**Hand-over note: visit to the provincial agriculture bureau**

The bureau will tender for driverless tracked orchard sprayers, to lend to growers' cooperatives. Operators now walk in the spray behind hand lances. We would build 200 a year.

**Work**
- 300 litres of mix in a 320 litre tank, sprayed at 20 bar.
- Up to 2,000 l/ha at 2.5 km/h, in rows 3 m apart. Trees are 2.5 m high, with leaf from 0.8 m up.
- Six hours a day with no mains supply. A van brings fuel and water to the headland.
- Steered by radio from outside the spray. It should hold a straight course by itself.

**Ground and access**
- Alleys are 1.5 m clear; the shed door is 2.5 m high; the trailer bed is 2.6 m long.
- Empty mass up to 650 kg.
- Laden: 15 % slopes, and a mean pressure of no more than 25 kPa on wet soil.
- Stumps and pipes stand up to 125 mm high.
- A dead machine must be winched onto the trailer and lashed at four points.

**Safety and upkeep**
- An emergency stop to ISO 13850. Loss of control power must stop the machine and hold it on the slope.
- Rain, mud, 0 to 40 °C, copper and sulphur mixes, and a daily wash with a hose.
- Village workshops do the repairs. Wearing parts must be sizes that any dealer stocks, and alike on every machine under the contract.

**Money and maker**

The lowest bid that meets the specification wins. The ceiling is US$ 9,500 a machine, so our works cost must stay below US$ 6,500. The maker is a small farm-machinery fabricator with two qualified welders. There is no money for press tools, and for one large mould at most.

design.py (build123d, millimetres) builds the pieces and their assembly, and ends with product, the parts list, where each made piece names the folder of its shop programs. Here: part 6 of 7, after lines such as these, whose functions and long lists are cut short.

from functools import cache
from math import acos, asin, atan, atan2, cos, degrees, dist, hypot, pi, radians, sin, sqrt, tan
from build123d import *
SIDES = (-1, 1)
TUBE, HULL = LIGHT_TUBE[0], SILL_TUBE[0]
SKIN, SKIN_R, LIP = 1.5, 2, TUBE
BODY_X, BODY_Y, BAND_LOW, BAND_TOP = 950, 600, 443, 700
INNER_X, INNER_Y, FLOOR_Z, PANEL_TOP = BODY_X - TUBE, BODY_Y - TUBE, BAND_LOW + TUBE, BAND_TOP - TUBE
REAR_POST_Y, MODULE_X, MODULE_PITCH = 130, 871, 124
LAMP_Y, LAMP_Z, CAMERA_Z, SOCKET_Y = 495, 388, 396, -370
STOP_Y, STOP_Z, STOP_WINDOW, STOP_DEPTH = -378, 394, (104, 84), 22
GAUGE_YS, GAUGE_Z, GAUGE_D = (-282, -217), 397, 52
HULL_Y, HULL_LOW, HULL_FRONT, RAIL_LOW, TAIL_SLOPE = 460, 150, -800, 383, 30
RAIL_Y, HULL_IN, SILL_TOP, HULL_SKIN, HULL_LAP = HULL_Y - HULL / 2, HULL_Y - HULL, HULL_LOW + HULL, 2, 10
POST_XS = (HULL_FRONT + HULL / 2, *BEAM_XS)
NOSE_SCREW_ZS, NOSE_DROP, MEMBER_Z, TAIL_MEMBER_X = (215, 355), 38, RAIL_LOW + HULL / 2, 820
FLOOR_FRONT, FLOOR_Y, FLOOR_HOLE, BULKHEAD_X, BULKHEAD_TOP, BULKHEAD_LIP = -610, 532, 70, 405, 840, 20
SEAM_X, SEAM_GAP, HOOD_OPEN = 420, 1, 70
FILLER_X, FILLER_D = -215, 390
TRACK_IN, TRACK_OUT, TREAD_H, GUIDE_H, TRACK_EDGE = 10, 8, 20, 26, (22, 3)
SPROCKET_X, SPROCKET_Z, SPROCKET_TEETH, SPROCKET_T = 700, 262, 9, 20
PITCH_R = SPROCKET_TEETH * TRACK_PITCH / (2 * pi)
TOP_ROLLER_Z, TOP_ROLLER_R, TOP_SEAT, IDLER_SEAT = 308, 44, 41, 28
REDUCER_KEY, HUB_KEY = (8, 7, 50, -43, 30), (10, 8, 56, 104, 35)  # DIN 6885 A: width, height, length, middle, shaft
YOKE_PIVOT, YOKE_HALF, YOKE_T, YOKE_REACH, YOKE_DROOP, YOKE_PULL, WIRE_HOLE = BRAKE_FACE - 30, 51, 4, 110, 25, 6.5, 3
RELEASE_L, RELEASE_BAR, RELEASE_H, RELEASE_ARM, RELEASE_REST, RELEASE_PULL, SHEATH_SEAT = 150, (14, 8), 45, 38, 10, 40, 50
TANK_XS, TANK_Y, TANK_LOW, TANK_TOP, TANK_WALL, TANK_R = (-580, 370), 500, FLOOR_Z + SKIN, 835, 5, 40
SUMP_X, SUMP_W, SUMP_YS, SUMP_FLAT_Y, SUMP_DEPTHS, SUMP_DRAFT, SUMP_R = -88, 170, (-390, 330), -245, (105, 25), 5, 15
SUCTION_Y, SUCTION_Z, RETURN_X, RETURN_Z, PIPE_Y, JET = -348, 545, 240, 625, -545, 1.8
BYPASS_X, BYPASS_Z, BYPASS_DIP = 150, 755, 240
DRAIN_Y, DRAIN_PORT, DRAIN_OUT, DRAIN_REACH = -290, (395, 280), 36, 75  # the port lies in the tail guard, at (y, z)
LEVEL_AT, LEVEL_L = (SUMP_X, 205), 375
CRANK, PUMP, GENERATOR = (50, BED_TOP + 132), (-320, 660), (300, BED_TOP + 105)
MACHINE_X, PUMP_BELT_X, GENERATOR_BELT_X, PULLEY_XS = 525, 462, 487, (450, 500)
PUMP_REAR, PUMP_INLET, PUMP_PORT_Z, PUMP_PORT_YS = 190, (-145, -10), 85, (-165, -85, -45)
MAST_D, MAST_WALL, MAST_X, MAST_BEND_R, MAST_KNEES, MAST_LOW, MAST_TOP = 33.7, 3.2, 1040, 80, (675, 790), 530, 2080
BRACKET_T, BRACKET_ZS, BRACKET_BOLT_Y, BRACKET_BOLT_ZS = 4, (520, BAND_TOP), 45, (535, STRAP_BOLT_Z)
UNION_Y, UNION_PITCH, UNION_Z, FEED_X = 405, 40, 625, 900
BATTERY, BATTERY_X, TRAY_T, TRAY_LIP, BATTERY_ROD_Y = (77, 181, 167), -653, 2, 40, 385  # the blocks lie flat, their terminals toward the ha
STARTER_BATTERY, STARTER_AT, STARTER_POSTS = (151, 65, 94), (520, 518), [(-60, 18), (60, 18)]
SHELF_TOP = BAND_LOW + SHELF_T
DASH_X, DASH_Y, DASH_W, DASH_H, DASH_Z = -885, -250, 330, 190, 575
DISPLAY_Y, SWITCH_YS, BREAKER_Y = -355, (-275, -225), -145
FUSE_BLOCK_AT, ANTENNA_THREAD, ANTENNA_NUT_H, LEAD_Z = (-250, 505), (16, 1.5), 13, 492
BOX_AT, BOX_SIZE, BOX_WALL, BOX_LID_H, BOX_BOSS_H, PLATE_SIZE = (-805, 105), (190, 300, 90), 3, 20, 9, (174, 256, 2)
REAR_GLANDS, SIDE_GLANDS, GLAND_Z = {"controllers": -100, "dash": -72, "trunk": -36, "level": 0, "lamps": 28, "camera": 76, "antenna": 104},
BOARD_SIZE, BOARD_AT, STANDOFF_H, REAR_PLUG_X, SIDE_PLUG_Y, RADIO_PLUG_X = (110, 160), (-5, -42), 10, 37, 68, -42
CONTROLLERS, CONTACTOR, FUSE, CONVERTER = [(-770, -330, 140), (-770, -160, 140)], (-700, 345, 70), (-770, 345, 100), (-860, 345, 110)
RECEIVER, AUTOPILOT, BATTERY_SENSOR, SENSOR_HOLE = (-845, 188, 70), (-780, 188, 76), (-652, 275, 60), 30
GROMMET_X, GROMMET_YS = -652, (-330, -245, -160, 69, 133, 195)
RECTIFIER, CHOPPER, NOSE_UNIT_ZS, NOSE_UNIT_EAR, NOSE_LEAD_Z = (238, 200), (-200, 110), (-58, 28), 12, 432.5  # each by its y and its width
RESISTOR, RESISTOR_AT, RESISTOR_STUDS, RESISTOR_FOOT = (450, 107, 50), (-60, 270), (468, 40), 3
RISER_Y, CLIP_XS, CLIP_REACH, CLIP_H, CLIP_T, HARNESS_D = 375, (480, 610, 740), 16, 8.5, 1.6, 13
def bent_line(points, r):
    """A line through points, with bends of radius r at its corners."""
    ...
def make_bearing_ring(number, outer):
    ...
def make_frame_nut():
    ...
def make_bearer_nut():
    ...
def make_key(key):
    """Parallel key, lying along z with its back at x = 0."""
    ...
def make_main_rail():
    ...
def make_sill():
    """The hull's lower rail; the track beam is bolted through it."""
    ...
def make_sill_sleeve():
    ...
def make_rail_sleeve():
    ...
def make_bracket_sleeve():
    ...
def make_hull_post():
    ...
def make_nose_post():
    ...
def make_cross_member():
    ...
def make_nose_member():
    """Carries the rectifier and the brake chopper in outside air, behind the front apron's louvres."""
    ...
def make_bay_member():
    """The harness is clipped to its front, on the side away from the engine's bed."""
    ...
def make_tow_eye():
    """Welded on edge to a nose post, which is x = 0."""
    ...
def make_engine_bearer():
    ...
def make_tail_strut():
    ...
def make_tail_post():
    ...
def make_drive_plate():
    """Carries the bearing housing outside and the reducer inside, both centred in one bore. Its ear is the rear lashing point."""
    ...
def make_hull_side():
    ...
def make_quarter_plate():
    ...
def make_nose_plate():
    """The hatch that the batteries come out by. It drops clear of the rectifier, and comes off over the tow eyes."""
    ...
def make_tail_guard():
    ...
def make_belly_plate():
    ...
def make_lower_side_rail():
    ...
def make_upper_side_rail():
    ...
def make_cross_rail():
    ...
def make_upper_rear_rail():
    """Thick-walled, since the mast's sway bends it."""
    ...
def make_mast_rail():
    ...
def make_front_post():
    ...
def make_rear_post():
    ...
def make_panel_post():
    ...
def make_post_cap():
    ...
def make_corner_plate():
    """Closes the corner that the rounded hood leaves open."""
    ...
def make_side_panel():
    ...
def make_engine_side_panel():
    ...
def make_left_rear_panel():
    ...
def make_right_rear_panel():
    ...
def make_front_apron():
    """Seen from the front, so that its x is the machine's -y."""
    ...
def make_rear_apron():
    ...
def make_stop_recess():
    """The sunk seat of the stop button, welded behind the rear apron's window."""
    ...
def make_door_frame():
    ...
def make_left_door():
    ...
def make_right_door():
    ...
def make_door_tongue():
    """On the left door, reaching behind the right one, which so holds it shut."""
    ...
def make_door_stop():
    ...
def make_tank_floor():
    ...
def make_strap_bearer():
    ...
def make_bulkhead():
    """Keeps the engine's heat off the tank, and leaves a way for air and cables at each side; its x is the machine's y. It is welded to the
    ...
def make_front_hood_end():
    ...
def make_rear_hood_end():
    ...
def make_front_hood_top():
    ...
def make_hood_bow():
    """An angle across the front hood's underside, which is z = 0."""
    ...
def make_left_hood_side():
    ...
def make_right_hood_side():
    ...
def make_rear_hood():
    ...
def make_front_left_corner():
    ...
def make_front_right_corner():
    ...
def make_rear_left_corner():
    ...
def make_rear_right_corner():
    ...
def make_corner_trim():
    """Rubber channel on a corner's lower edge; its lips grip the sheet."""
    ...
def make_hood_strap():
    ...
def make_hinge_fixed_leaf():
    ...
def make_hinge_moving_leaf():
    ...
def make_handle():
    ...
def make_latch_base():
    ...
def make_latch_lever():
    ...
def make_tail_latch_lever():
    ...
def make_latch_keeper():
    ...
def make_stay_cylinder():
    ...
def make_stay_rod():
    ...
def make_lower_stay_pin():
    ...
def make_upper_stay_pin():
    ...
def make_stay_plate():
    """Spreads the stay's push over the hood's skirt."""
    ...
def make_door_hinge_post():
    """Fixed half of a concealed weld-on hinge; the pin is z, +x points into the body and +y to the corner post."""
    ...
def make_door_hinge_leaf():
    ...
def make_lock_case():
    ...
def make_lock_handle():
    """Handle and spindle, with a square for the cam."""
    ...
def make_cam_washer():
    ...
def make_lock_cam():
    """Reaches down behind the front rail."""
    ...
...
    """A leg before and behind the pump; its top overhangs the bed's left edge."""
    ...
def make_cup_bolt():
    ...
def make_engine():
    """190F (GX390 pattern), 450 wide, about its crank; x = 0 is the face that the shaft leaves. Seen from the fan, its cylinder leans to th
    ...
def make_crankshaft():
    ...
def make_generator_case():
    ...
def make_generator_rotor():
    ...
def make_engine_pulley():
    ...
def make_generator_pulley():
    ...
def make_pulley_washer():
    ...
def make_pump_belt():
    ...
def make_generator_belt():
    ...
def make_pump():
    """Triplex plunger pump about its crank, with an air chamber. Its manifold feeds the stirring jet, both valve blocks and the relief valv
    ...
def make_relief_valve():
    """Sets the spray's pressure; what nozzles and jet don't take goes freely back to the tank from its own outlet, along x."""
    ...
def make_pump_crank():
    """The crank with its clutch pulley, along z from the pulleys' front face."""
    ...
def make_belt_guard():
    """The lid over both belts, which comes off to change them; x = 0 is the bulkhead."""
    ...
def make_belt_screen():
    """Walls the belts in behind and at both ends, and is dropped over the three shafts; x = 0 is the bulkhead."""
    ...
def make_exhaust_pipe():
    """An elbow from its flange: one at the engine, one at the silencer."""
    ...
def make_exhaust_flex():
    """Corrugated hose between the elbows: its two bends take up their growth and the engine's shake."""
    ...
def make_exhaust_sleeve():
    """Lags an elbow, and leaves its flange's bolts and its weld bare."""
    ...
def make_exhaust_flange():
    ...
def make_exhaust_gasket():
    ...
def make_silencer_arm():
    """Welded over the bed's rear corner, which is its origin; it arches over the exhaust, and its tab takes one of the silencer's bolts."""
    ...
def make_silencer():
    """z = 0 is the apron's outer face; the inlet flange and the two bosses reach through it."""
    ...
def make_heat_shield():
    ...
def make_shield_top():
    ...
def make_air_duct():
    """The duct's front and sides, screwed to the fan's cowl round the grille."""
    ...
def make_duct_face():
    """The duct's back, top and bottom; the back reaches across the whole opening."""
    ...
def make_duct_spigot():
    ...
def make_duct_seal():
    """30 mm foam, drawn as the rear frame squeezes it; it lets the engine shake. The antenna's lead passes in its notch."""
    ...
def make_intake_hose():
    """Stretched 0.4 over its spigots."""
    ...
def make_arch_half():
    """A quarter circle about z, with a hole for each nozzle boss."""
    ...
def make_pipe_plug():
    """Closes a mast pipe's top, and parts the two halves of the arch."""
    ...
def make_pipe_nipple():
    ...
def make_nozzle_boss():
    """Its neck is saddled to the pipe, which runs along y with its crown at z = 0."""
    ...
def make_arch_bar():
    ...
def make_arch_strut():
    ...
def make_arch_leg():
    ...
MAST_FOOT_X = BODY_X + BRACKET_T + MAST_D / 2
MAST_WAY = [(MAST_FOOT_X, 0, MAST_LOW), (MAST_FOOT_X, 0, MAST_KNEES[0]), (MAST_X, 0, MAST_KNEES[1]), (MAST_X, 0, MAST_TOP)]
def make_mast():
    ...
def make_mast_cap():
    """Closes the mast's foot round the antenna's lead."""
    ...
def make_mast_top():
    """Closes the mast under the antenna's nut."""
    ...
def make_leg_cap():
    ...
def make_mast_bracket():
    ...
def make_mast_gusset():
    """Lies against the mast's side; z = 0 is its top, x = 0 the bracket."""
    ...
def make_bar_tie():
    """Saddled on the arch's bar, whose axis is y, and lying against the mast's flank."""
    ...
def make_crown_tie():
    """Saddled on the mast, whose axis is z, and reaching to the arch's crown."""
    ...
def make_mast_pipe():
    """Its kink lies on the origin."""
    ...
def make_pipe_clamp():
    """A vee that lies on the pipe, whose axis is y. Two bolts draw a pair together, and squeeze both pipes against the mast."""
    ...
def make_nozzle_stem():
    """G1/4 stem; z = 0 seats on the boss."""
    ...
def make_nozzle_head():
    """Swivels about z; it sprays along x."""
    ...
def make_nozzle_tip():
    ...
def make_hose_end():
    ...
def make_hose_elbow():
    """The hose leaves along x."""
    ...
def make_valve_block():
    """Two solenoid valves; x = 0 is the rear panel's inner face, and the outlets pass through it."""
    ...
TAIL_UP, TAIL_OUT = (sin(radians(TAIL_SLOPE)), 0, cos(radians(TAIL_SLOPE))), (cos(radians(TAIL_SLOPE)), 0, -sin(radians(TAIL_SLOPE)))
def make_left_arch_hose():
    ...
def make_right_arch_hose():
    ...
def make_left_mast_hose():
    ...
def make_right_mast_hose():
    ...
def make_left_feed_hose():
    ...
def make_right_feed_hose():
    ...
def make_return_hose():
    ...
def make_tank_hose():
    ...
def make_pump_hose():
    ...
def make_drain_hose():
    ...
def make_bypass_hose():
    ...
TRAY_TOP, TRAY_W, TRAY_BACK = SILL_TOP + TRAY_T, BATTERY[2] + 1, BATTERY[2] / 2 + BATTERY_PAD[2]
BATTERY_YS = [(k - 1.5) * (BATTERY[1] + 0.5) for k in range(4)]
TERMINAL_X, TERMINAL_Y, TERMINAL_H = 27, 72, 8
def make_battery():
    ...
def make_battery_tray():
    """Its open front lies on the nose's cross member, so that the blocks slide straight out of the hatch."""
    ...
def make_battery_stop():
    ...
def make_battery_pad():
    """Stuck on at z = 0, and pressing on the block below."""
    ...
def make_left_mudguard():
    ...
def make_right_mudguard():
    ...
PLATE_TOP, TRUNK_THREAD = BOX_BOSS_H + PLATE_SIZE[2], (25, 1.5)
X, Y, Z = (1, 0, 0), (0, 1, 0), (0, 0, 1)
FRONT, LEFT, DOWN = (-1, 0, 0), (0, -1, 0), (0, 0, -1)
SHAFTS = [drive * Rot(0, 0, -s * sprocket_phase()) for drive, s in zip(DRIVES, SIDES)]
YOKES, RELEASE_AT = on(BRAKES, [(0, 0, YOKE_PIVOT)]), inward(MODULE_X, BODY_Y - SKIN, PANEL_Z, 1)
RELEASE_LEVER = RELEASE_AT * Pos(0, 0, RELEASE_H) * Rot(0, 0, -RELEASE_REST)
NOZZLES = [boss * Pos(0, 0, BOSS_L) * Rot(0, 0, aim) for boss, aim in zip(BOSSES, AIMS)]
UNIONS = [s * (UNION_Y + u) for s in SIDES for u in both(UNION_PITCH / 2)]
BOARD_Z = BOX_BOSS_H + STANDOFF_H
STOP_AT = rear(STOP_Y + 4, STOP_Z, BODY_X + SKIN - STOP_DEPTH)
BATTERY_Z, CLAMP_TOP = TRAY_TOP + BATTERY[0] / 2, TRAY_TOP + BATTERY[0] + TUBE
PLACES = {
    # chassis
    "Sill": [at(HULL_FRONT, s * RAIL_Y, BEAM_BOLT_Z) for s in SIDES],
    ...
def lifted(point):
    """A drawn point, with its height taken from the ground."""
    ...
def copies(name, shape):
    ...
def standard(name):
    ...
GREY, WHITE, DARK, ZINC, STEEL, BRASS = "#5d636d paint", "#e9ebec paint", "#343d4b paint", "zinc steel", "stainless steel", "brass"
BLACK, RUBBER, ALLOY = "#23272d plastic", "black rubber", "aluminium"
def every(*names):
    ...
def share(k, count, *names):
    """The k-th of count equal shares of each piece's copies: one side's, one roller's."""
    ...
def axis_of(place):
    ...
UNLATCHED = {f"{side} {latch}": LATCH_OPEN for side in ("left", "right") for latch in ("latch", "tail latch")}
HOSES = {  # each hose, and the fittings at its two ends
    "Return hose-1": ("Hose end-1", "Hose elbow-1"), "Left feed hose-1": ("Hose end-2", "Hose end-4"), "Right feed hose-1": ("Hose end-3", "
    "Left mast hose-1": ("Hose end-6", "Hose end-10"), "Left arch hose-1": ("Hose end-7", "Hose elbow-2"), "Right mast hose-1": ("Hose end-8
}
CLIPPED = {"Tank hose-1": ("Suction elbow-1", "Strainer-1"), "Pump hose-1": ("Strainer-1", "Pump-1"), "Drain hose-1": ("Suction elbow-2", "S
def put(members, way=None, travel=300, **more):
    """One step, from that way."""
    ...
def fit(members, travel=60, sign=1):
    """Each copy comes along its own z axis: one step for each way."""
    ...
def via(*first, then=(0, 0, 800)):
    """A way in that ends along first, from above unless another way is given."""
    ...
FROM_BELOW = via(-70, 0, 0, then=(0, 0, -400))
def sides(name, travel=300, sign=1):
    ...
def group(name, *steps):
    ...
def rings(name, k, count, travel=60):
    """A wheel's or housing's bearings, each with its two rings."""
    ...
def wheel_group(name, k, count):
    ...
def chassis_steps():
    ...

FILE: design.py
def track_unit_steps(k, s):
    mine, out, back = lambda *names: share(k, 2, *names), (0, s, 0), (0, -s, 0)
    beam, fork = f"beam {k + 1}", f"fork {k + 1}"
    steps = [put(mine("Roller channel")), put(mine("Beam block"), back), put(mine("Deck rib"), Z), put(mine("Beam deck"), Z), put(mine("Tension sleeve", "Tension block", "Roller post", "Arm block"), Z)]
    steps += [fit(mine("Grease nipple")), put(mine("Beam dowel"), back, 60)]
    for n in range(5 * k, 5 * k + 5):
        steps += [wheel_group("Roller", n, 10), put([f"@Roller {n + 1}"], DOWN)]
    steps += [put(mine("Tie bar"), DOWN), fit(mine("Axle bolt", "Tie bolt")), fit(mine("Top axle"), 150)]
    for n in (2 * k, 2 * k + 1):
        steps += [group(f"top roller {n + 1}", put(share(n, 4, "Top roller")), rings("Top", n, 4)), put([f"@top roller {n + 1}"], axis_of(PLACES["Top roller"][n]), 80)]
    steps += [fit(mine("Top washer")), fit(mine("Top bolt"))]
    steps += [group(fork, put(mine("Fork back")), put(mine("Fork cheek"), FRONT), put(mine("Fork shank"), X), put(mine("Shank cap"), X), wheel_group("Idler", k, 2), put([f"@Idler {k + 1}"], FRONT),
                    fit(mine("Idler bolt")), fit(mine("Tension screw")), fit(mine("Tension nut"), 150, -1)), put([f"@{fork}"], FRONT, 450), fit(mine("Tension lock nut"))]
    housing, hub, arm = (f"{name} {k + 1}" for name in ("housing", "sprocket", "arm"))
    return [
        group(beam, *steps), put([f"@{beam}"], out), fit(mine("Beam washer")), fit(mine("Beam bolt"), 90),
        group(housing, put(mine("Bearing housing")), put(mine("Shaft bearing inner", "Shaft bearing outer"), back), put(mine("Sprocket shaft"), out), put(mine("Bearing nut"), back), rings("Hub", k, 2, 200), put(mine("Shaft seal"), out),
              put(mine("Reducer key", "Hub key"), Plane(SHAFTS[k]).x_dir)), put([f"@{housing}"], out), fit(mine("Housing screw")),
        group(hub, put(mine("Sprocket hub")), put(mine("Sprocket"), out), fit(mine("Sprocket bolt"))), put([f"@{hub}"], out), put(mine("Hub spacer"), out),
        put(mine("Reducer case", "Reducer output", "Reducer input"), **via(0, -s * 100, 0)), put(mine("Reducer screw"), **via(0, -s * 200, 0)),
        put(mine("Motor stator", "Motor rotor", "Motor brake", "Brake lever"), path=[[0, -s * 50, 0], [-40, 0, 0], [0, 0, 800]]), put(mine("Motor screw"), **via(0, -s * 230, 0)),
        put(mine("Track"), in_place="wound"),  # an endless track, levered on with the idler drawn back
        group(arm, put(mine("Outer arm")), put(mine("Arm boss"), out), rings("Arm", k, 2)), put([f"@{arm}"], out), fit(mine("Arm washer")), fit(mine("Shaft nut", "Arm bolt")),
    ]


def electric_steps():
    return [
        put("Battery rod", Z), fit(every("Battery pad")[:-1], 30, -1), put("Battery", FRONT, 450), put("Battery bar", FRONT), fit("Bar screw"), put("Battery clamp", path=[[0, 0, 45], [-200, 0, 0], [0, 0, -100], [-200, 0, 0]]), fit("Battery nut"),
        put("Rectifier, Brake chopper", **via(-8, 0, 0, then=(0, 0, -400))), put("Nose unit screw", **FROM_BELOW), put("Nose plate", path=[[0, 0, -NOSE_DROP], [-70, 0, 0], [0, 0, -400]]), put("Nose screw", **FROM_BELOW),
        put("Brake resistor", **via(0, -70, 0, then=(0, 0, -300))), put("Resistor nut", **via(0, -70, 0, then=(0, 0, -300))), fit("Cable clip", 30), fit("Clip screw", 30),
        fit("Head lamp, Lamp lens, Camera, Charging socket"), put("Fitting nut", **via(30, 0, 0, then=(0, 0, -300))), fit("Stop guard, Stop button", 80), fit("Stop nut", 45), fit("Pressure gauge, Level gauge"), fit("Gauge nut", 45),
        put("Lock case, Lock handle", FRONT), put("Lock nut", **via(40, 0, 0)), put("Lock cam", **via(20, 0, 0)), put("Cam washer", **via(20, 0, 0)), put("Cam screw", **via(20, 0, 0)),
        group("shelf", put("Shelf"), put("Dash", Z), fit("Shelf nut", 30), fit("Grommet"), put("Display, Breaker, Fuse block", X), fit("Dash screw"), fit("Push switch"), fit("Switch nut"), put("Motor controller, Contactor, Fuse holder, Converter, Battery sensor", Z), fit("Unit screw"),
              group("mounting plate", put("Mounting plate"), fit("Standoff", 30, -1), fit("Box nut"), put("Control board", Z), fit("Board screw"), put("Receiver, Autopilot", Z), fit("Radio screw")),
              group("control box", put("Control box"), put(["@mounting plate"], Z), fit("Plate screw", 120), fit("Gland, Trunk gland"), fit("Gland nut, Trunk gland nut", 20), put("Box gasket", Z)), put(["@control box"], Z),
              fit("Box screw", 120), put("Control box lid", Z), fit("Box lid screw")), put(["@shelf"], path=[[0, 0, 30], [5, 0, 0], [0, 0, 500]]), fit("Shelf screw"),
        put("Starter battery", **via(0, -10, 0)), group("starter strap", put("Starter strap"), put(every("Battery pad")[-1:], DOWN)), put(["@starter strap"], Z, 400), fit("Starter screw"),
        *[put(name, path=[[0, -s * 40, 0], [-130, 0, 0], [0, 0, 500]]) for name, s in zip(("Start module", "Release base, Release lever"), SIDES)], fit("Module screw"),
    ]

def power_steps():
    gaskets, bolts = every("Exhaust gasket"), every("Exhaust bolt")
    return [
        fit("Rubber mount"), put("Drain valve, Drain valve ball", TAIL_OUT), *[put([inner], **via(*(Vector(TAIL_OUT) * -32), then=(0, -300, 0))) for inner in ("Suction nut-4", "Suction elbow-4")], put("Hose hanger", path=[[0, 0, -30], [-20, 0, 0], [0, 0, -300]]),
        group("power unit", put("Engine bed"), put("Pump stand, Silencer arm", Z), put("Engine, Crankshaft", Z, 500), put("Generator case, Generator rotor", Y), put("Pump, Pump crank", Z), fit("Relief valve"),
              fit("Engine bolt, Generator bolt"), put("Pump bolt", **via(0, 0, -40, then=(0, -250, 0))), fit("Slot washer", 200), fit("Slot nut", 200),
              put("Engine pulley, Generator pulley", FRONT), fit("Pulley washer"), fit("Pulley bolt"), put("Pump belt, Generator belt", in_place="wound"),  # endless belts, slipped on and tensioned in the slots
              put(gaskets[:1], DOWN, 30), group("exhaust", put("Exhaust flex"), put(["Exhaust pipe-1"], FRONT), put(["Exhaust pipe-2"], Y), fit("Exhaust flange", 20, -1), put("Exhaust sleeve", in_place="wound")),
              put(["@exhaust"], path=[[8, 0, 0], [0, 0, -22], [450, 0, 0]]), put(bolts[:2], **via(0, 0, -25, then=(450, 0, 0))), put(gaskets[1:], X),
              group("duct", put("Air duct"), put("Duct face", X), put("Duct spigot", Z)), put(["@duct"], X), fit("Duct screw", 150), put("Duct seal", X),
              put("Intake hose", in_place="threaded"), put("Intake clip", along="Intake hose-1")),
        put(["@power unit"], path=[[0, 0, 25], [-12, 0, 0], [0, 0, 600]]), put(every("Mount nut")[:2], path=[[0, 0, 25], [-38, 0, 0], [0, 0, 600]]), fit(every("Mount nut")[2:]),
        fit("Silencer"), fit(bolts[2:] + every("Silencer bolt"), 25), group("heat shield", put("Heat shield"), put("Shield top", Z)), put(["@heat shield"], X), fit("Shield screw"),
        group("belt screen", put("Belt screen"), fit("Screen nut")), put(["@belt screen"], Z, 500), fit("Screen screw", 20), put("Belt guard", Z), fit("Guard screw", 20),
        put("Valve block", **via(-56, 0, 0)), fit(every("Back nut")[1:]),
    ]


def tank_steps():
    lid_off = {"aside": {"Filler lid-1": [450, 0, 100]}}
    inside = lambda name, first, x, y: put(name, path=[first, [0, 0, 120], [FILLER_X - x, -y, 0], [0, 0, 500]])
    straps = [group(f"strap {k + 1}", put(share(k, 2, "Tank strap")), put(share(k, 2, "Strap lug"), X), put(share(k, 2, "Strap liner"), DOWN, 400)) + put([f"@strap {k + 1}"], Z, 500) for k in range(2)]
    return [
        group("tank", put("Tank"), inside("Drain fitting", [0, 0, 40], SUMP_X, DRAIN_Y), inside("Suction fitting", [0, 40, 0], SUMP_X, -390), inside("Return fitting", [0, 40, 0], RETURN_X, -430),
              put("Bypass fitting", path=[[0, 40, 0], [FILLER_X - BYPASS_X, 430, 0], [0, 0, 500]]), fit(every("Suction nut")[:3] + ["Back nut-1"]), fit(every("Suction elbow")[:3] + ["Hose elbow-1"]),
              put("Level sensor", path=[[0, 0, -18], [0, -LEVEL_AT[1], 0], [0, 0, 450]]), fit("Sensor nut"),
              put("Ring gasket", Z), put("Filler ring, Lid seal, Filler lid", Z), put("Ring screw", Z, 100, **lid_off),
              *[put([copy], path=[[0, 0, -20], [-x / 3, -y / 3, 0], [0, 0, 200]], **lid_off) for name in ("Ring washer", "Ring nut") for copy, (x, y) in zip(every(name), RING_HOLES)],
              put("Filler basket", Z, **lid_off)),
        put(["@tank"], Z, 600), put("Strap lock nut", Z, 500), *straps, fit("Tank strap bolt"), put("Strainer, Stop valve ball", **via(80, 0, 0)), fit("Strainer screw"),
    ]


def spray_steps():
    bosses, plugs, nipples = every("Nozzle boss"), every("Pipe plug"), every("Pipe nipple")
    pipes = [group(f"mast pipe {k + 1}", put([pipe]), put(bosses[8 + 3 * k:11 + 3 * k], X), fit([plugs[k + 1], nipples[k + 2]])) + put([f"@mast pipe {k + 1}"], (0, s, 0))
             for k, (pipe, s) in enumerate(zip(every("Mast pipe"), SIDES))]
    return [
        group("spray frame", put("Mast bracket"), put("Mast", X), sides("Mast gusset", 40), put("Mast top", Z), put("Antenna nut", Z), sides("Arch leg"), put("Arch bar", Z), put("Bar tie", X), *[put([strut], Z) for strut in every("Arch strut")],
              put(["Arch half-1"], (0, -0.7, 0.7)), put(plugs[:1], Z), put(["Arch half-2"], (0, 0.7, 0.7)), put("Crown tie", **via(0, 0, 30, then=(-100, 0, 0))), put(bosses[:8], X), fit(nipples[:2]), fit("Mast cap, Leg cap, Leg bolt"), fit("Leg nut", 25)),
        put(["@spray frame"], X), fit("Bracket bolt"), *pipes, fit("Pipe clamp"), fit("Clamp bolt", 90), fit("Clamp nut"), fit("Antenna"),
        *[put(share(k, len(NOZZLES), "Nozzle stem", "Nozzle head", "Nozzle tip"), X) for k in range(len(NOZZLES))],
        fit(every("Hose end") + every("Hose elbow")[1:], 16),
        put([*HOSES], in_place="threaded"),  # the ends are crimped on at the bench, then screwed on with their hoses
        *[put([line], in_place="threaded") + put(share(k, len(CLIPPED), "Hose clip"), along=line) for k, line in enumerate(CLIPPED)],
    ]


def hood_steps():
    fore, aft = (lambda *names: share(0, 2, *names)), (lambda *names: share(1, 2, *names))
    return [
        group("rear hood", put("Rear hood"), put("Rear hood end", X), put("Rear left corner, Rear right corner", DOWN), fit("Stay plate", 30), fit("Upper stay pin"), put(aft("Corner trim"), DOWN), fit(aft("Handle")), fit(aft("Handle screw")), fit("Latch keeper"), fit(aft("Latch rivet"))),
        put(["@rear hood"], Z),
        *[put(members, path=[[0, -s * 26, 0], [0, 0, 25], [0, s * 38, 0], [-450, 0, 0], [0, 0, 400]]) for k, s in enumerate(SIDES) for members in (share(k, 2, "Stay cylinder", "Stay rod"), every("Stay nut")[k::2])],
        group("front hood", put("Front hood top"), put("Hood bow", DOWN), put("Left hood side", LEFT), put("Right hood side", Y), put("Front hood end", FRONT), put("Front left corner, Front right corner", DOWN), put(fore("Corner trim"), DOWN), fit("Hood strap"), fit("Strap rivet"), fit(fore("Handle")), fit(fore("Handle screw"))),
        put(["@front hood"], Z), fit("Strap bolt"), put("Hinge fixed leaf, Hinge moving leaf", Z), fit("Hinge rivet"), fit("Latch base, Latch lever, Tail latch base, Tail latch lever", 30), fit(fore("Latch rivet")),
    ]


def all_steps():
    stages = chassis_steps() + track_unit_steps(0, -1) + track_unit_steps(1, 1) + electric_steps() + tank_steps() + power_steps() + spray_steps() + hood_steps() + [fit("Belly plate", 100, -1), fit("Belly screw")]
    return [step for stage in stages for step in stage]


# ---------------------------------------------------------------- cables


def cable(d, finish, *way):
    """A cable on the frame along straight runs, with bends of 3.3 diameters between them."""
    edges = bent_line(way, 3.3 * d).edges()
    stations = [(edge @ 0, edge % 0) for edge in edges] + [(edges[-1] @ 1, edges[-1] % 1)]
    return {"d": d, "finish": finish, "through": [["frame", [round(v, 2) for v in lifted(point)], [round(v, 4) for v in way]] for point, way in stations]}


def over(start, end, z):
    """Up from one terminal, across at z, and down onto another."""
    return [start, (*start[:2], z), (*end[:2], z), end]


def over_battery(y, z, x=GROMMET_X):
    """From under the shelf, over the batteries, and down to z in the hull."""
    return [(x, y, 335), (-530, y, 320), (-480, y, z)]


def up_riser(side, beside=0):
    """From the hull, up the bay member's front, and aft in the clips on the main rail, well clear of the engine's bed; beside: for a lead tied outside the clipped one."""
    y, rail = side * (RISER_Y + 1.5 * beside), side * (RAIL_Y + CLIP_REACH + beside)
    return [(RISER_X, y, HULL_RUN), (RISER_X, y, RAIL_RUN), (BULKHEAD_X + 25 - beside / 2, rail, RAIL_RUN), (CLIP_XS[-1] + 55, rail, RAIL_RUN)]


def gland_way(name):
    """From a plug on the board, up to the height of its gland."""
    x, y = (BOARD_X + REAR_PLUG_X, BOX_AT[1] + REAR_GLANDS[name]) if name in REAR_GLANDS else (BOX_AT[0] + SIDE_GLANDS[name], BOARD_Y + SIDE_PLUG_Y)
    return [(x, y, BOARD_TOP), (x, y, PLUG_Z)]


def receiver_way(name):
    """From the receiver, under the other leads, to a gland in the rear wall."""
    x, y, low = RECEIVER[0] - 10, BOX_AT[1] + REAR_GLANDS[name], PLUG_Z - 15
    return [(x, y, RECEIVER_TOP), (x, y, low), (-775, y, low), (-740, y, PLUG_Z), (GROMMET_X, y, PLUG_Z)]


RED, BLUE, ORANGE = "#b3261e rubber", "#2a4d9b rubber", "#d86a1e rubber"
HULL_RUN, RAIL_RUN, RISER_X, PLUG_Z = SILL_TOP + 8, BAND_LOW + CLIP_H, POST_XS[-1] - HULL / 2 - CLIP_H, SHELF_TOP + GLAND_Z
BOARD_X, BOARD_Y, BOARD_TOP, RECEIVER_TOP = BOX_AT[0] + BOARD_AT[0], BOX_AT[1] + BOARD_AT[1], SHELF_TOP + BOARD_Z + 2, SHELF_TOP + PLATE_TOP + 18
POST_X, POST_Y, POST_Z = BATTERY_X - BATTERY[2] / 2 - 6, BATTERY_YS[-1] + TERMINAL_Y, BATTERY_Z + TERMINAL_X
CONTROLLER_X, BREAKER_X, FUSE_TOP, CONTACTOR_TOP, CONVERTER_TOP = CONTROLLERS[0][0] + 50, DASH_X + 52, SHELF_TOP + 34, SHELF_TOP + 70, SHELF_TOP + 34
FUSES_X, BLOCK_Z = DASH_X + 26, FUSE_BLOCK_AT[1] + 10
MODULE_Y, COIL_X, COIL_Z = SKIN + 26 - BODY_Y, FEED_X - 12, UNION_Z - 50


def battery_cables():
    links = [cable(10, RUBBER, (POST_X, y + TERMINAL_Y + 6, POST_Z), (POST_X, y_next - TERMINAL_Y - 6, POST_Z)) for y, y_next in zip(BATTERY_YS, BATTERY_YS[1:])]
    plus, minus, (sensor_x, sensor_y, _) = BREAKER_Y + 10, BREAKER_Y - 10, BATTERY_SENSOR
    from_post = lambda side, y: [(POST_X, side * (POST_Y - 6), POST_Z), (POST_X, y, POST_Z), (POST_X, y, 335), (GROMMET_X, y, 375)]
    return links + [
        cable(10, RED, *from_post(1, sensor_y), (sensor_x, sensor_y, 560), (FUSE[0], 315, 560), (FUSE[0], 315, FUSE_TOP)),
        cable(10, RED, (FUSE[0], 376, FUSE_TOP), (FUSE[0], 376, 640), (-790, plus, 608), (BREAKER_X, plus, 608)),
        cable(10, RED, (BREAKER_X, plus, 545), (-790, plus, 545), (-760, -70, 585), (CONTACTOR[0] - 10, 333, 585), (CONTACTOR[0] - 10, 333, CONTACTOR_TOP)),
        cable(10, RUBBER, *from_post(-1, -252), (GROMMET_X, -252, 608), (-790, minus, 608), (BREAKER_X, minus, 608)),
        cable(6, RUBBER, (-BODY_X + 24, SOCKET_Y, CAMERA_Z), (-880, SOCKET_Y, CAMERA_Z), (-830, -300, 433), (GROMMET_X + 12, -290, 433), (GROMMET_X + 12, -238, 433), (GROMMET_X + 12, -238, 526), (-800, -262, 526), (-825, -262, BLOCK_Z), (FUSES_X, -262, BLOCK_Z)),
        cable(6, RED, (BREAKER_X, BREAKER_Y, 537), (-808, BREAKER_Y, 530), (-808, -222, BLOCK_Z), (FUSES_X, -222, BLOCK_Z)),
        cable(6, RUBBER, (FUSES_X, -242, BLOCK_Z), (-835, -242, BLOCK_Z), (-835, -242, 650), (CONVERTER[0] - 15, CONVERTER[1], 650), (CONVERTER[0] - 15, CONVERTER[1], CONVERTER_TOP)),
        cable(4, RUBBER, (FUSES_X, -282, BLOCK_Z), (-840, -282, BLOCK_Z), (-840, DISPLAY_Y, DASH_Z), (FUSES_X, DISPLAY_Y, DASH_Z)),
        cable(3, BLUE, (sensor_x + 12, sensor_y, BAND_LOW - 2), (sensor_x + 12, sensor_y, 400), (-610, sensor_y, 300), (-610, sensor_y, TRAY_TOP + BATTERY[0])),  # temperature probe
    ]


def drive_cables():
    cables = []
    for k, ((_, y, _), s) in enumerate(zip(CONTROLLERS, SIDES)):
        cables += [
            cable(8, RED, (CONTACTOR[0] + 12 - 20 * k, 358, CONTACTOR_TOP), (CONTACTOR[0] + 12 - 20 * k, 358, 650 - 20 * k), (-685, y + 48, 650 - 20 * k), (-685, y + 48, 484), (CONTROLLER_X, y + 48, 484)),
            cable(8, RUBBER, (BREAKER_X, BREAKER_Y - 10, 560 - 16 * k), (-790, BREAKER_Y - 10, 560 - 16 * k), (-685, y - 32, 560 - 16 * k), (-685, y - 32, 484), (CONTROLLER_X, y - 32, 484)),
        ]
        for d, finish, shift in ((11, ORANGE, 9), (7, RUBBER, -9)):  # phases; Hall sensors and brake
            lane, z = s * 172 + shift, HULL_RUN + 22 * k
            cables.append(cable(d, finish, (CONTROLLER_X, y + shift, 484), (GROMMET_X, y + shift, 484), *over_battery(y + shift, z), (-300, lane, z), (551 + 22 * k, lane, z), (SPROCKET_X - 58, lane, SPROCKET_Z + 27)))
    right, way = CONTROLLERS[1][1], gland_way("controllers")
    return cables + [
        cable(8, RUBBER, *way, (-655, way[1][1], PLUG_Z), (-655, right + 30, 462), (CONTROLLER_X, right + 30, 462)),
        cable(7, RUBBER, (-795, right - 61, 470), (-795, CONTROLLERS[0][1] + 61, 470)),
    ]


def control_cables():
    dash, trunk, level, lamps, supply, coil = (gland_way(name) for name in ("dash", "trunk", "level", "lamps", "supply", "contactor"))
    camera, antenna = receiver_way("camera"), receiver_way("antenna")
    y_of = lambda way: way[-1][1]
    back, radio = -BODY_X + 18, (BOARD_X + RADIO_PLUG_X, BOARD_Y + SIDE_PLUG_Y, BOARD_TOP)
    return [
        cable(8, RED, *supply, (supply[0][0], CONVERTER[1], PLUG_Z), (supply[0][0], CONVERTER[1], CONVERTER_TOP)),
        cable(5, RUBBER, *coil, (coil[0][0], CONTACTOR[1] - 8, PLUG_Z), (CONTACTOR[0] - 24, CONTACTOR[1] - 8, PLUG_Z)),
        cable(6, RUBBER, *dash, (-660, y_of(dash), PLUG_Z), (-660, y_of(dash), 668), (-780, SWITCH_YS[1], 668), (-820, SWITCH_YS[1], DASH_Z - 10), (DASH_X + 32, SWITCH_YS[1], DASH_Z)),
        cable(4, RUBBER, (DASH_X + 26, SWITCH_YS[1] - 7, DASH_Z), (DASH_X + 26, SWITCH_YS[0] + 7, DASH_Z)),
        cable(5, RUBBER, *camera, (GROMMET_X, y_of(camera), 400), (-700, 70, 400), (-740, 60, 428), (-840, 60, 428), (-890, 0, CAMERA_Z), (back, 0, CAMERA_Z)),
        cable(5, RUBBER, *lamps, (GROMMET_X, y_of(lamps), PLUG_Z), (GROMMET_X, y_of(lamps), 428), (-750, 95, 428), (-920, 95, 428), (-920, 385, 428), (-880, 400, 365), (-880, LAMP_Y + 4, 365), (-905, LAMP_Y + 4, LAMP_Z), (back, LAMP_Y + 4, LAMP_Z)),
        cable(4, RUBBER, (back, LAMP_Y - 4, LAMP_Z), (-918, LAMP_Y - 4, LAMP_Z), (-918, 465, 340), (-918, -465, 340), (-918, -LAMP_Y, LAMP_Z), (back, -LAMP_Y, LAMP_Z)),
        cable(5, BLUE, *level, (-625, y_of(level), PLUG_Z), (-625, LEVEL_AT[1], 700), (-625, LEVEL_AT[1], TANK_TOP + 4), (-400, LEVEL_AT[1], TANK_TOP + 4), (-330, LEVEL_AT[1], 864), (*LEVEL_AT, 864), (*LEVEL_AT, TANK_TOP - TANK_WALL + 16)),
        cable(4, RUBBER, *over(radio, (radio[0], RECEIVER[1] - 20, RECEIVER_TOP), RECEIVER_TOP + 18)),
        cable(4, RUBBER, (RECEIVER[0] + 20, RECEIVER[1], RECEIVER_TOP - 8), (AUTOPILOT[0] - 25, AUTOPILOT[1], RECEIVER_TOP - 8)),
        cable(6, RUBBER, *antenna, *over_battery(y_of(antenna), 280), (-400, -300, 280), (-280, -RISER_Y - 18, 265), (-100, -RISER_Y - 18, HULL_RUN), *up_riser(-1, 12)[:-1], (INNER_X - 3.5, -RAIL_Y - CLIP_REACH - 12, RAIL_RUN),
              (INNER_X - 3.5, -300, LEAD_Z), (INNER_X - 3.5, -60, LEAD_Z), (MAST_FOOT_X, 0, LEAD_Z), *MAST_WAY[1:-1], (MAST_X, 0, MAST_TOP + BRACKET_T + 2)),
        cable(HARNESS_D, RUBBER, *trunk, (GROMMET_X + 12, y_of(trunk), PLUG_Z), *over_battery(y_of(trunk), 245, GROMMET_X + 12), (-300, -RISER_Y, 245), (-200, -RISER_Y, HULL_RUN), *up_riser(-1),
              (850, -500, 510), (850, MODULE_Y, 510)),
    ]


def rear_cables():
    """From the start module's terminal strip, and round the engine."""
    strip = lambda x, z: (x, MODULE_Y, z)
    cables = [
        cable(6, RUBBER, strip(866, 505), (866, -500, 505), (850, STOP_Y + 4, 470), (850, STOP_Y + 4, STOP_Z), (STOP_AT.position.X - 45, STOP_Y + 4, STOP_Z)),
        cable(5, RUBBER, strip(880, 505), (880, -480, 505), (880, GAUGE_YS[0], 470), (880, GAUGE_YS[0], GAUGE_Z), (BODY_X - 38, GAUGE_YS[0], GAUGE_Z)),
        cable(5, RUBBER, (BODY_X - 38, GAUGE_YS[0] + 16, GAUGE_Z), (890, GAUGE_YS[0] + 16, GAUGE_Z), (890, GAUGE_YS[1], GAUGE_Z), (BODY_X - 38, GAUGE_YS[1], GAUGE_Z)),
        cable(5, RUBBER, strip(850, 525), (850, -490, 525), (800, -472, 480), (515, -462, 475), (515, -440, 540), (515, PUMP[0] - 34, PUMP[1] - 34)),  # clutch
        cable(4, BLUE, strip(850, 600), (850, -450, 600), (770, -425, 670), (MACHINE_X + PUMP_REAR, -445, 670)),  # pressure sender
        cable(7, RUBBER, strip(850, 540), (850, -480, 540), (785, -280, 598), (785, CRANK[0] - 187, 598)),  # starter solenoid, ignition and oil switch
    ]
    for k, y in enumerate(UNIONS):
        z, x = 560 + 12 * k, 862
        way = [(x, y, z)] if y < 0 else [(x + 6, -320, z + 60), (FEED_X + 14, -250, z + 134), (FEED_X + 14, 250, z + 134), (x + 6, y, z + 110), (x + 6, y, COIL_Z)]
        cables.append(cable(5, RUBBER, strip(x, z), *([(x, -500, z)] if y > 0 else []), *way, (COIL_X, y, z if y < 0 else COIL_Z)))
    minus, plus = ((STARTER_AT[0] + u, STARTER_AT[1] + v, BAND_LOW + STARTER_BATTERY[2] + TERMINAL_H) for u, v in STARTER_POSTS)
    starter = lambda x: [(x, CRANK[0] + 112, 690), (x, CRANK[0] + 112, CRANK[1] + 95)]
    return cables + [
        cable(8, RED, plus, (*plus[:2], 690), *starter(700)),
        cable(8, RUBBER, minus, (*minus[:2], 650), (540, 495, 670), *starter(620)),
        cable(4, RUBBER, strip(880, 630), (880, -500, 630), (860, -440, 690), (FEED_X + 21, -300, 712), (FEED_X + 21, 300, 712), (855, 350, 680), (855, 520, 630), (MODULE_X, 550, 615), (MODULE_X, BODY_Y - SKIN - 12, 615)),  # the release lever's switch
    ]


def charge_cables():
    """To the rectifier and the brake chopper, over the nose member."""
    into = lambda y: [(-725, y, NOSE_LEAD_Z), (HULL_FRONT - 2, y, NOSE_LEAD_Z)]
    grommet_y, (sensor_x, sensor_y, _), right = GROMMET_YS[-1], BATTERY_SENSOR, CONTROLLERS[1][1]
    resistor = (RESISTOR_AT[0] - RESISTOR[0] / 2, HULL_Y - RESISTOR[2] + 12, RESISTOR_AT[1])
    return [
        cable(HARNESS_D, ORANGE, *into(240)[::-1], (-600, 240, 400), (-480, 300, HULL_RUN), (200, 300, HULL_RUN), (290, RISER_Y, HULL_RUN), *up_riser(1),
              (CLIP_XS[-1] + 55, RAIL_Y, 610), (CLIP_XS[-1] + 55, GENERATOR[0], 610), (MACHINE_X + 205, GENERATOR[0], 610)),
        cable(10, RED, (FUSE[0], 358, FUSE_TOP), (FUSE[0], 358, 610), (GROMMET_X + 9, grommet_y, 610), (GROMMET_X + 9, grommet_y, 415), *into(grommet_y)),
        cable(10, RUBBER, (POST_X, -POST_Y - 6, POST_Z), (POST_X, -400, POST_Z), (POST_X, -400, 380), (-690, -100, 380), (-660, 165, 380), *into(165)),
        cable(5, BLUE, (sensor_x - 12, sensor_y - 22, SHELF_TOP + 18), (sensor_x - 12, grommet_y + 8, SHELF_TOP + 26), (sensor_x - 12, grommet_y + 8, NOSE_LEAD_Z), *into(218)),
        cable(10, RED, (CONTROLLER_X, right - 50, 470), (-685, right - 50, 490), (GROMMET_X - 8, GROMMET_YS[1] + 8, 490), (GROMMET_X - 8, GROMMET_YS[1] + 8, 400), *into(CHOPPER[0] - 10)),
        cable(10, ORANGE, *into(CHOPPER[0] + 12)[::-1], (-560, CHOPPER[0] + 12, 400), (-450, 0, 300), (-450, 370, 300), (-350, 370, resistor[2]), (-330, *resistor[1:]), resistor),
    ]


def release_cables():
    """The Bowden cable: its sheath ends on the right brake's lever, and its wire runs on to the left one's."""
    point = lambda place, *where: [round(v, 2) for v in (place * Pos(*where)).position]
    seat, (x, y, z) = point(RELEASE_AT, -RELEASE_ARM, -SHEATH_SEAT, RELEASE_H), point(YOKES[1], YOKE_REACH, 0, 3)
    sheath = cable(6, RUBBER, seat, (*seat[:2], 475), (846, 405, 475), (846, 405, 240), (x, 250, z), (x, y, z))
    sheath["through"][-1][0] = "right brake lever"
    nipple = ["brake release", lifted(point(RELEASE_LEVER, -RELEASE_ARM, -RELEASE_BAR[0] / 2, 0)), list(DOWN)]
    return [sheath, {"d": 2, "finish": STEEL, "through": [nipple, *sheath["through"], ["left brake lever", lifted((x, -y, z)), list(LEFT)]]}]


# Rails
#   48 V, 125 A fuse: four 12 V 20 Ah blocks in series, kept up by the 5 kW generator (3 x 10 mm2) through its rectifier (25 mm2), or by the charging socket.
#     The battery's own current and temperature go back to the rectifier, which holds the charge to 6 A whatever the motors take,
#     and the bus to 55 V. It feeds and switches its own two fans.
#     Fuse, two-pole 100 A breaker, contactor (25 mm2), then each 60 A controller (10 mm2) and its 1200 W motor (3 x 6 mm2, 50 A peak).
#     Each controller lifts its own motor's brake, through the Hall sensors' cable, and only while it drives: a trip or a dead bus lets the brake close.
#     Downhill the motors give back up to 1340 W. From 57 V the chopper, on the controllers' side of the contactor (2 x 6 mm2), passes up to 28 A, 1620 W,
#     to the 2 ohm resistor (2 x 4 mm2, and two cores for its thermal switch). The chopper's fault contact lies in series with the controllers'.
#     Behind the breaker, the fuse block guards the thin two-core leads: charging socket 15 A, converter 10 A, display 2 A.
#   12 V, 20 A: the converter, to the control board (4 x 1.5 mm2), which has a fuse for each branch:
#     7.5 A: the pump's clutch (4 A), through a relay; 7.5 A: four section valves (1 A each), gauges, pressure sender;
#     5 A: the lamps (2.5 A); 3 A: stop button and the coils behind it, level sender, camera, and the 5 V regulator.
#     Both senders have three wires and put out 0.5 to 4.5 V, which their gauges and the board's dividers only read.
#     The rear trunk (16 x 1 mm2) ends on the start module's strip, which feeds valves, clutch, stop button, gauges, pressure sender and ignition.
#     The controllers' cable carries speed, direction and enable, and brings back their fault contacts, in series: one trip stops both tracks.
#   5 V, 1 A: the board's regulator, for its microcontroller, the receiver and the autopilot. Level sender and dash switches have their own plugs.
#     The camera's cable (supply and video) ends on the receiver, whose coaxial lead runs up inside the mast to the antenna.
#   12 V start: a 9 Ah battery, charged by the engine's own coil, to the starter motor (16 mm2).
#   The stop button is normally closed, and carries 0.9 A: the coils of contactor, clutch relay, ignition relay and start relay, each with its diode across it.
#     Pressed, it drops the contactor, so that the brakes close, frees the clutch, stops the engine and bars the starter.
#     The release lever's switch lies in series with it: nothing runs while the brakes are lifted by hand.
#     The contactor and the clutch also drop if the microcontroller's heartbeat ceases, as it does when the radio link has been lost for 0.5 s.
#     Until the mast's sway is measured, the board holds no speed between 0.50 and 0.60 m/s, and none above 0.72 m/s.
CABLES = battery_cables() + drive_cables() + control_cables() + rear_cables() + charge_cables() + release_cables()


# ---------------------------------------------------------------- show


def driven(run, engine_turns, seconds):
    """Both tracks run so far while the engine works the pump."""
    moves = {"roll": run, "engine": 360 * engine_turns}
    for side in ("left", "right"):
        moves[f"{side} sprocket"] = round(degrees(run / PITCH_R))
        moves |= {f"{side} top roller {n}": round(degrees(run / (TOP_ROLLER_R + TRACK_IN))) for n in (1, 2)}
    return {"move": moves, "seconds": seconds, "steady": True}


SHOW = [
    {"move": {f"nozzle {k + 1}": 30 * (-1) ** k for k in range(len(NOZZLES))}, "seconds": 0.7},
    {"light": True, "seconds": 0.3},
    driven(1300, 6, 2.5),
    driven(650, 10, 1.5),
    {"move": UNLATCHED, "seconds": 0.3},
    {"move": {"rear hood": HOOD_OPEN}, "seconds": 1},
]


if __name__ == "__main__":
    assembly = Compound(children=[
        *copies("Sill", make_sill()),  # Sill
        *copies("Sill sleeve", make_sill_sleeve()),  # Sill sleeve
        *copies("Cross member", make_cross_member()),  # Cross member
        *copies("Nose member", make_nose_member()),  # Nose member
        *copies("Bay member", make_bay_member()),  # Bay member
        *copies("Hull post", make_hull_post()),  # Hull post
        *copies("Nose post", make_nose_post()),  # Nose post
        *copies("Tow eye", make_tow_eye()),  # Tow eye
        *copies("Drive plate", make_drive_plate()),  # Drive plate
        *copies("Main rail", make_main_rail()),  # Main rail
        *copies("Engine bearer", make_engine_bearer()),  # Engine bearer
        *copies("Tail strut", make_tail_strut()),  # Tail strut
        *copies("Tail post", make_tail_post()),  # Tail post
        *copies("Quarter plate", make_quarter_plate()),  # Quarter plate
        *copies("Hull side", make_hull_side()),  # Hull side
        *copies("Nose plate", make_nose_plate()),  # Nose plate
        *copies("Tail guard", make_tail_guard()),  # Tail guard
        *copies("Battery tray", make_battery_tray()),  # Battery tray
        *copies("Battery stop", make_battery_stop()),  # Battery stop
        *copies("Belly plate", make_belly_plate()),  # Belly plate
        *standard("Belly screw"),  # Belly screw
        *standard("Nose screw"),  # Nose screw
        *copies("Frame nut", make_frame_nut()),  # Frame nut
        *copies("Bearer nut", make_bearer_nut()),  # Bearer nut
        *copies("Cross rail", make_cross_rail()),  # Cross rail
        *copies("Strap bearer", make_strap_bearer()),  # Strap bearer
        *copies("Lower side rail", make_lower_side_rail()),  # Lower side rail
        *copies("Upper side rail", make_upper_side_rail()),  # Upper side rail
        *copies("Upper rear rail", make_upper_rear_rail()),  # Upper rear rail
        *copies("Mast rail", make_mast_rail()),  # Mast rail
        *copies("Rail sleeve", make_rail_sleeve()),  # Rail sleeve
        *copies("Bracket sleeve", make_bracket_sleeve()),  # Bracket sleeve
        *copies("Front post", make_front_post()),  # Front post
        *copies("Rear post", make_rear_post()),  # Rear post
        *copies("Panel post", make_panel_post()),  # Panel post
        *copies("Post cap", make_post_cap()),  # Post cap
        *copies("Corner plate", make_corner_plate()),  # Corner plate
        *copies("Left mudguard", make_left_mudguard()),  # Left mudguard
        *copies("Right mudguard", make_right_mudguard()),  # Right mudguard
        *standard("Mudguard nut"),  # Mudguard nut
        *copies("Weld nut", make_weld_nut()),  # Weld nut
        *copies("Side panel", make_side_panel()),  # Side panel
        *copies("Engine side panel", make_engine_side_panel()),  # Engine side panel
        *copies("Left rear panel", make_left_rear_panel()),  # Left rear panel
        *copies("Right rear panel", make_right_rear_panel()),  # Right rear panel
        *copies("Front apron", make_front_apron()),  # Front apron
        *copies("Rear apron", make_rear_apron()),  # Rear apron
        *standard("Apron nut"),  # Apron nut
        *copies("Stop recess", make_stop_recess()),  # Stop recess
        *copies("Door frame", make_door_frame()),  # Door frame
        *copies("Door stop", make_door_stop()),  # Door stop
        *copies("Tank floor", make_tank_floor()),  # Tank floor
        *copies("Tank stop", make_tank_stop()),  # Tank stop
        *copies("Bulkhead", make_bulkhead()),  # Bulkhead
        *standard("Bulkhead nut"),  # Bulkhead nut
        *copies("Left door", make_left_door()),  # Left door
        *copies("Right door", make_right_door()),  # Right door
        *copies("Door tongue", make_door_tongue()),  # Door tongue
        *copies("Door hinge post", make_door_hinge_post()),  # Door hinge post
        *copies("Door hinge leaf", make_door_hinge_leaf()),  # Door hinge leaf
        *copies("Lock case", make_lock_case()),  # Lock case
        *copies("Lock handle", make_lock_handle()),  # Lock handle
        *copies("Lock cam", make_lock_cam()),  # Lock cam
        *copies("Cam washer", make_cam_washer()),  # Cam washer
        *standard("Cam screw"),  # Cam screw
        *standard("Lock nut"),  # Lock nut
        *copies("Front hood top", make_front_hood_top()),  # Front hood top
        *copies("Hood bow", make_hood_bow()),  # Hood bow
        *copies("Left hood side", make_left_hood_side()),  # Left hood side
        *copies("Right hood side", make_right_hood_side()),  # Right hood side
        *copies("Rear hood", make_rear_hood()),  # Rear hood
        *copies("Front hood end", make_front_hood_end()),  # Front hood end
        *copies("Rear hood end", make_rear_hood_end()),  # Rear hood end
        *copies("Front left corner", make_front_left_corner()),  # Front left corner
        *copies("Front right corner", make_front_right_corner()),  # Front right corner
        *copies("Rear left corner", make_rear_left_corner()),  # Rear left corner
        *copies("Rear right corner", make_rear_right_corner()),  # Rear right corner
        *copies("Corner trim", make_corner_trim()),  # Corner trim
        *copies("Hood strap", make_hood_strap()),  # Hood strap
        *standard("Strap rivet"),  # Strap rivet
        *standard("Strap bolt"),  # Strap bolt
        *copies("Hinge fixed leaf", make_hinge_fixed_leaf()),  # Hinge fixed leaf
        *copies("Hinge moving leaf", make_hinge_moving_leaf()),  # Hinge moving leaf
        *standard("Hinge rivet"),  # Hinge rivet
        *copies("Handle", make_handle()),  # Handle
        *standard("Handle screw"),  # Handle screw
        *copies("Latch base", make_latch_base()),  # Latch base
        *copies("Latch lever", make_latch_lever()),  # Latch lever
        *copies("Tail latch base", make_latch_base()),  # Tail latch base
        *copies("Tail latch lever", make_tail_latch_lever()),  # Tail latch lever
        *copies("Latch keeper", make_latch_keeper()),  # Latch keeper
        *standard("Latch rivet"),  # Latch rivet
        *copies("Stay cylinder", make_stay_cylinder()),  # Stay cylinder
        *copies("Stay rod", make_stay_rod()),  # Stay rod
        *copies("Lower stay pin", make_lower_stay_pin()),  # Lower stay pin
        *copies("Stay plate", make_stay_plate()),  # Stay plate
        *copies("Upper stay pin", make_upper_stay_pin()),  # Upper stay pin
        *standard("Stay nut"),  # Stay nut
        *copies("Track", make_track()),  # Track
        *copies("Roller channel", make_roller_channel()),  # Roller channel
        *copies("Beam deck", make_beam_deck()),  # Beam deck
        *copies("Deck rib", make_deck_rib()),  # Deck rib
        *copies("Beam block", make_beam_block()),  # Beam block
        *standard("Beam dowel"),  # Beam dowel
        *standard("Beam washer"),  # Beam washer
        *standard("Beam bolt"),  # Beam bolt
        *copies("Tension sleeve", make_tension_sleeve()),  # Tension sleeve
        *copies("Grease nipple", make_grease_nipple()),  # Grease nipple
        *copies("Tension block", make_tension_block()),  # Tension block
        *copies("Roller post", make_roller_post()),  # Roller post
        *copies("Arm block", make_arm_block()),  # Arm block
        *copies("Tie bar", make_tie_bar()),  # Tie bar
        *standard("Tie bolt"),  # Tie bolt
        *copies("Roller", make_roller()),  # Roller

        *copies("Roller axle", make_roller_axle()),  # Roller axle
        *copies("Roller bearing inner", make_bearing_ring("6204", False)),  # Roller bearing inner
        *copies("Roller bearing outer", make_bearing_ring("6204", True)),  # Roller bearing outer
        *copies("Roller shield", make_roller_shield()),  # Roller shield
        *standard("Axle bolt"),  # Axle bolt
        *copies("Top axle", make_top_axle()),  # Top axle
        *copies("Top roller", make_top_roller()),  # Top roller
        *copies("Top bearing inner", make_bearing_ring("6202", False)),  # Top bearing inner
        *copies("Top bearing outer", make_bearing_ring("6202", True)),  # Top bearing outer
        *standard("Top washer"),  # Top washer
        *standard("Top bolt"),  # Top bolt
        *copies("Idler", make_idler()),  # Idler
        *copies("Idler axle", make_idler_axle()),  # Idler axle
        *copies("Idler bearing inner", make_bearing_ring("6205", False)),  # Idler bearing inner
        *copies("Idler bearing outer", make_bearing_ring("6205", True)),  # Idler bearing outer
        *copies("Idler shield", make_idler_shield()),  # Idler shield
        *standard("Idler bolt"),  # Idler bolt
        *copies("Fork cheek", make_fork_cheek()),  # Fork cheek
        *copies("Fork back", make_fork_back()),  # Fork back
        *copies("Fork shank", make_fork_shank()),  # Fork shank
        *copies("Shank cap", make_shank_cap()),  # Shank cap
        *standard("Tension screw"),  # Tension screw
        *standard("Tension nut"),  # Tension nut
        *standard("Tension lock nut"),  # Tension lock nut
        *copies("Bearing housing", make_bearing_housing()),  # Bearing housing
        *standard("Housing screw"),  # Housing screw
        *copies("Shaft bearing inner", make_bearing_ring("6207", False)),  # Shaft bearing inner
        *copies("Shaft bearing outer", make_bearing_ring("6207", True)),  # Shaft bearing outer
        *copies("Hub bearing inner", make_bearing_ring("6207", False)),  # Hub bearing inner
        *copies("Hub bearing outer", make_bearing_ring("6207", True)),  # Hub bearing outer
        *copies("Shaft seal", make_shaft_seal()),  # Shaft seal
        *copies("Sprocket shaft", make_sprocket_shaft()),  # Sprocket shaft
        *copies("Bearing nut", make_bearing_nut()),  # Bearing nut
        *copies("Reducer key", make_key(REDUCER_KEY)),  # Reducer key
        *copies("Hub key", make_key(HUB_KEY)),  # Hub key
        *copies("Sprocket hub", make_sprocket_hub()),  # Sprocket hub
        *copies("Sprocket", make_sprocket()),  # Sprocket
        *standard("Sprocket bolt"),  # Sprocket bolt
        *copies("Hub spacer", make_hub_spacer()),  # Hub spacer
        *copies("Outer arm", make_outer_arm()),  # Outer arm
        *copies("Arm boss", make_arm_boss()),  # Arm boss
        *copies("Arm bearing inner", make_bearing_ring("6205", False)),  # Arm bearing inner
        *copies("Arm bearing outer", make_bearing_ring("6205", True)),  # Arm bearing outer
        *copies("Shaft nut", make_shaft_nut()),  # Shaft nut
        *standard("Arm washer"),  # Arm washer
        *standard("Arm bolt"),  # Arm bolt
        *copies("Reducer case", make_reducer_case()),  # Reducer case
        *copies("Reducer output", make_reducer_output()),  # Reducer output
        *copies("Reducer input", make_reducer_input()),  # Reducer input
        *standard("Reducer screw"),  # Reducer screw
        *copies("Motor stator", make_motor_stator()),  # Motor stator
        *copies("Motor rotor", make_motor_rotor()),  # Motor rotor
        *copies("Motor brake", make_motor_brake()),  # Motor brake
        *copies("Brake lever", make_brake_lever()),  # Brake lever
        *standard("Motor screw"),  # Motor screw
        *copies("Release base", make_release_base()),  # Release base
        *copies("Release lever", make_release_lever()),  # Release lever
        *copies("Tank", make_tank()),  # Tank
        *copies("Tank strap", make_tank_strap()),  # Tank strap
        *copies("Strap liner", make_strap_liner()),  # Strap liner
        *copies("Strap lug", make_strap_lug()),  # Strap lug
        *standard("Tank strap bolt"),  # Tank strap bolt
        *standard("Strap lock nut"),  # Strap lock nut
        *copies("Ring gasket", make_ring_gasket()),  # Ring gasket
        *copies("Filler ring", make_filler_ring()),  # Filler ring
        *standard("Ring screw"),  # Ring screw
        *copies("Ring washer", make_ring_washer()),  # Ring washer
        *standard("Ring nut"),  # Ring nut
        *copies("Filler basket", make_filler_basket()),  # Filler basket
        *copies("Lid seal", make_lid_seal()),  # Lid seal
        *copies("Filler lid", make_filler_lid()),  # Filler lid
        *copies("Level sensor", make_level_sensor()),  # Level sensor
        *copies("Sensor nut", make_gland_nut()),  # Sensor nut
        *copies("Suction fitting", make_suction_fitting()),  # Suction fitting
        *copies("Drain fitting", make_drain_fitting()),  # Drain fitting
        *copies("Bypass fitting", make_bypass_fitting()),  # Bypass fitting
        *copies("Suction nut", make_suction_nut()),  # Suction nut
        *copies("Suction elbow", make_suction_elbow()),  # Suction elbow
        *copies("Return fitting", make_return_fitting()),  # Return fitting
        *copies("Back nut", make_back_nut()),  # Back nut
        *copies("Strainer", make_strainer()),  # Strainer
        *copies("Stop valve ball", make_valve_ball()),  # Stop valve ball
        *standard("Strainer screw"),  # Strainer screw
        *copies("Drain valve", make_drain_valve()),  # Drain valve
        *copies("Drain valve ball", make_valve_ball()),  # Drain valve ball
        *copies("Valve block", make_valve_block()),  # Valve block
        *copies("Tank hose", make_tank_hose()),  # Tank hose
        *copies("Pump hose", make_pump_hose()),  # Pump hose
        *copies("Return hose", make_return_hose()),  # Return hose
        *copies("Left feed hose", make_left_feed_hose()),  # Left feed hose
        *copies("Right feed hose", make_right_feed_hose()),  # Right feed hose
        *copies("Drain hose", make_drain_hose()),  # Drain hose
        *copies("Bypass hose", make_bypass_hose()),  # Bypass hose
        *copies("Hose hanger", make_hose_hanger()),  # Hose hanger
        *copies("Hose clip", make_hose_clip()),  # Hose clip
        *copies("Hose end", make_hose_end()),  # Hose end
        *copies("Hose elbow", make_hose_elbow()),  # Hose elbow
        *copies("Left arch hose", make_left_arch_hose()),  # Left arch hose
        *copies("Right arch hose", make_right_arch_hose()),  # Right arch hose
        *copies("Left mast hose", make_left_mast_hose()),  # Left mast hose
        *copies("Right mast hose", make_right_mast_hose()),  # Right mast hose
        *copies("Rubber mount", make_rubber_mount()),  # Rubber mount
        *standard("Mount nut"),  # Mount nut
        *copies("Engine bed", make_engine_bed()),  # Engine bed
        *copies("Pump stand", make_pump_stand()),  # Pump stand
        *copies("Engine", make_engine()),  # Engine
        *copies("Crankshaft", make_crankshaft()),  # Crankshaft
        *standard("Engine bolt"),  # Engine bolt
        *copies("Generator case", make_generator_case()),  # Generator case
        *copies("Generator rotor", make_generator_rotor()),  # Generator rotor
        *copies("Generator bolt", make_cup_bolt()),  # Generator bolt
        *copies("Pump", make_pump()),  # Pump
        *copies("Relief valve", make_relief_valve()),  # Relief valve
        *copies("Pump crank", make_pump_crank()),  # Pump crank
        *copies("Pump bolt", make_cup_bolt()),  # Pump bolt
        *standard("Slot washer"),  # Slot washer
        *standard("Slot nut"),  # Slot nut
        *copies("Engine pulley", make_engine_pulley()),  # Engine pulley
        *copies("Generator pulley", make_generator_pulley()),  # Generator pulley
        *copies("Pulley washer", make_pulley_washer()),  # Pulley washer
        *standard("Pulley bolt"),  # Pulley bolt
        *copies("Pump belt", make_pump_belt()),  # Pump belt
        *copies("Generator belt", make_generator_belt()),  # Generator belt
        *copies("Belt screen", make_belt_screen()),  # Belt screen
        *standard("Screen nut"),  # Screen nut
        *standard("Screen screw"),  # Screen screw
        *copies("Belt guard", make_belt_guard()),  # Belt guard
        *standard("Guard screw"),  # Guard screw
        *copies("Exhaust pipe", make_exhaust_pipe()),  # Exhaust pipe
        *copies("Exhaust flex", make_exhaust_flex()),  # Exhaust flex
        *copies("Exhaust sleeve", make_exhaust_sleeve()),  # Exhaust sleeve
        *copies("Exhaust flange", make_exhaust_flange()),  # Exhaust flange
        *copies("Exhaust gasket", make_exhaust_gasket()),  # Exhaust gasket
        *standard("Exhaust bolt"),  # Exhaust bolt
        *copies("Silencer arm", make_silencer_arm()),  # Silencer arm
        *copies("Silencer", make_silencer()),  # Silencer
        *standard("Silencer bolt"),  # Silencer bolt
        *copies("Heat shield", make_heat_shield()),  # Heat shield
        *copies("Shield top", make_shield_top()),  # Shield top
        *standard("Shield screw"),  # Shield screw
        *copies("Air duct", make_air_duct()),  # Air duct
        *copies("Duct face", make_duct_face()),  # Duct face
        *copies("Duct spigot", make_duct_spigot()),  # Duct spigot
        *standard("Duct screw"),  # Duct screw
        *copies("Duct seal", make_duct_seal()),  # Duct seal
        *copies("Intake hose", make_intake_hose()),  # Intake hose
        *copies("Intake clip", make_intake_clip()),  # Intake clip
        *copies("Mast bracket", make_mast_bracket()),  # Mast bracket
        *standard("Bracket bolt"),  # Bracket bolt
        *copies("Mast", make_mast()),  # Mast
        *copies("Mast gusset", make_mast_gusset()),  # Mast gusset
        *copies("Bar tie", make_bar_tie()),  # Bar tie
        *copies("Crown tie", make_crown_tie()),  # Crown tie
        *copies("Mast cap", make_mast_cap()),  # Mast cap
        *copies("Mast top", make_mast_top()),  # Mast top
        *copies("Leg cap", make_leg_cap()),  # Leg cap
        *copies("Arch leg", make_arch_leg()),  # Arch leg
        *standard("Leg bolt"),  # Leg bolt
        *standard("Leg nut"),  # Leg nut
        *copies("Arch bar", make_arch_bar()),  # Arch bar
        *copies("Arch strut", make_arch_strut()),  # Arch strut
        *copies("Arch half", make_arch_half()),  # Arch half
        *copies("Pipe plug", make_pipe_plug()),  # Pipe plug
        *copies("Pipe nipple", make_pipe_nipple()),  # Pipe nipple
        *copies("Mast pipe", make_mast_pipe()),  # Mast pipe
        *copies("Pipe clamp", make_pipe_clamp()),  # Pipe clamp
        *standard("Clamp bolt"),  # Clamp bolt
        *standard("Clamp nut"),  # Clamp nut
        *copies("Nozzle boss", make_nozzle_boss()),  # Nozzle boss
        *copies("Nozzle stem", make_nozzle_stem()),  # Nozzle stem
        *copies("Nozzle head", make_nozzle_head()),  # Nozzle head
        *copies("Nozzle tip", make_nozzle_tip()),  # Nozzle tip
        *copies("Battery", make_battery()),  # Battery
        *copies("Battery pad", make_battery_pad()),  # Battery pad
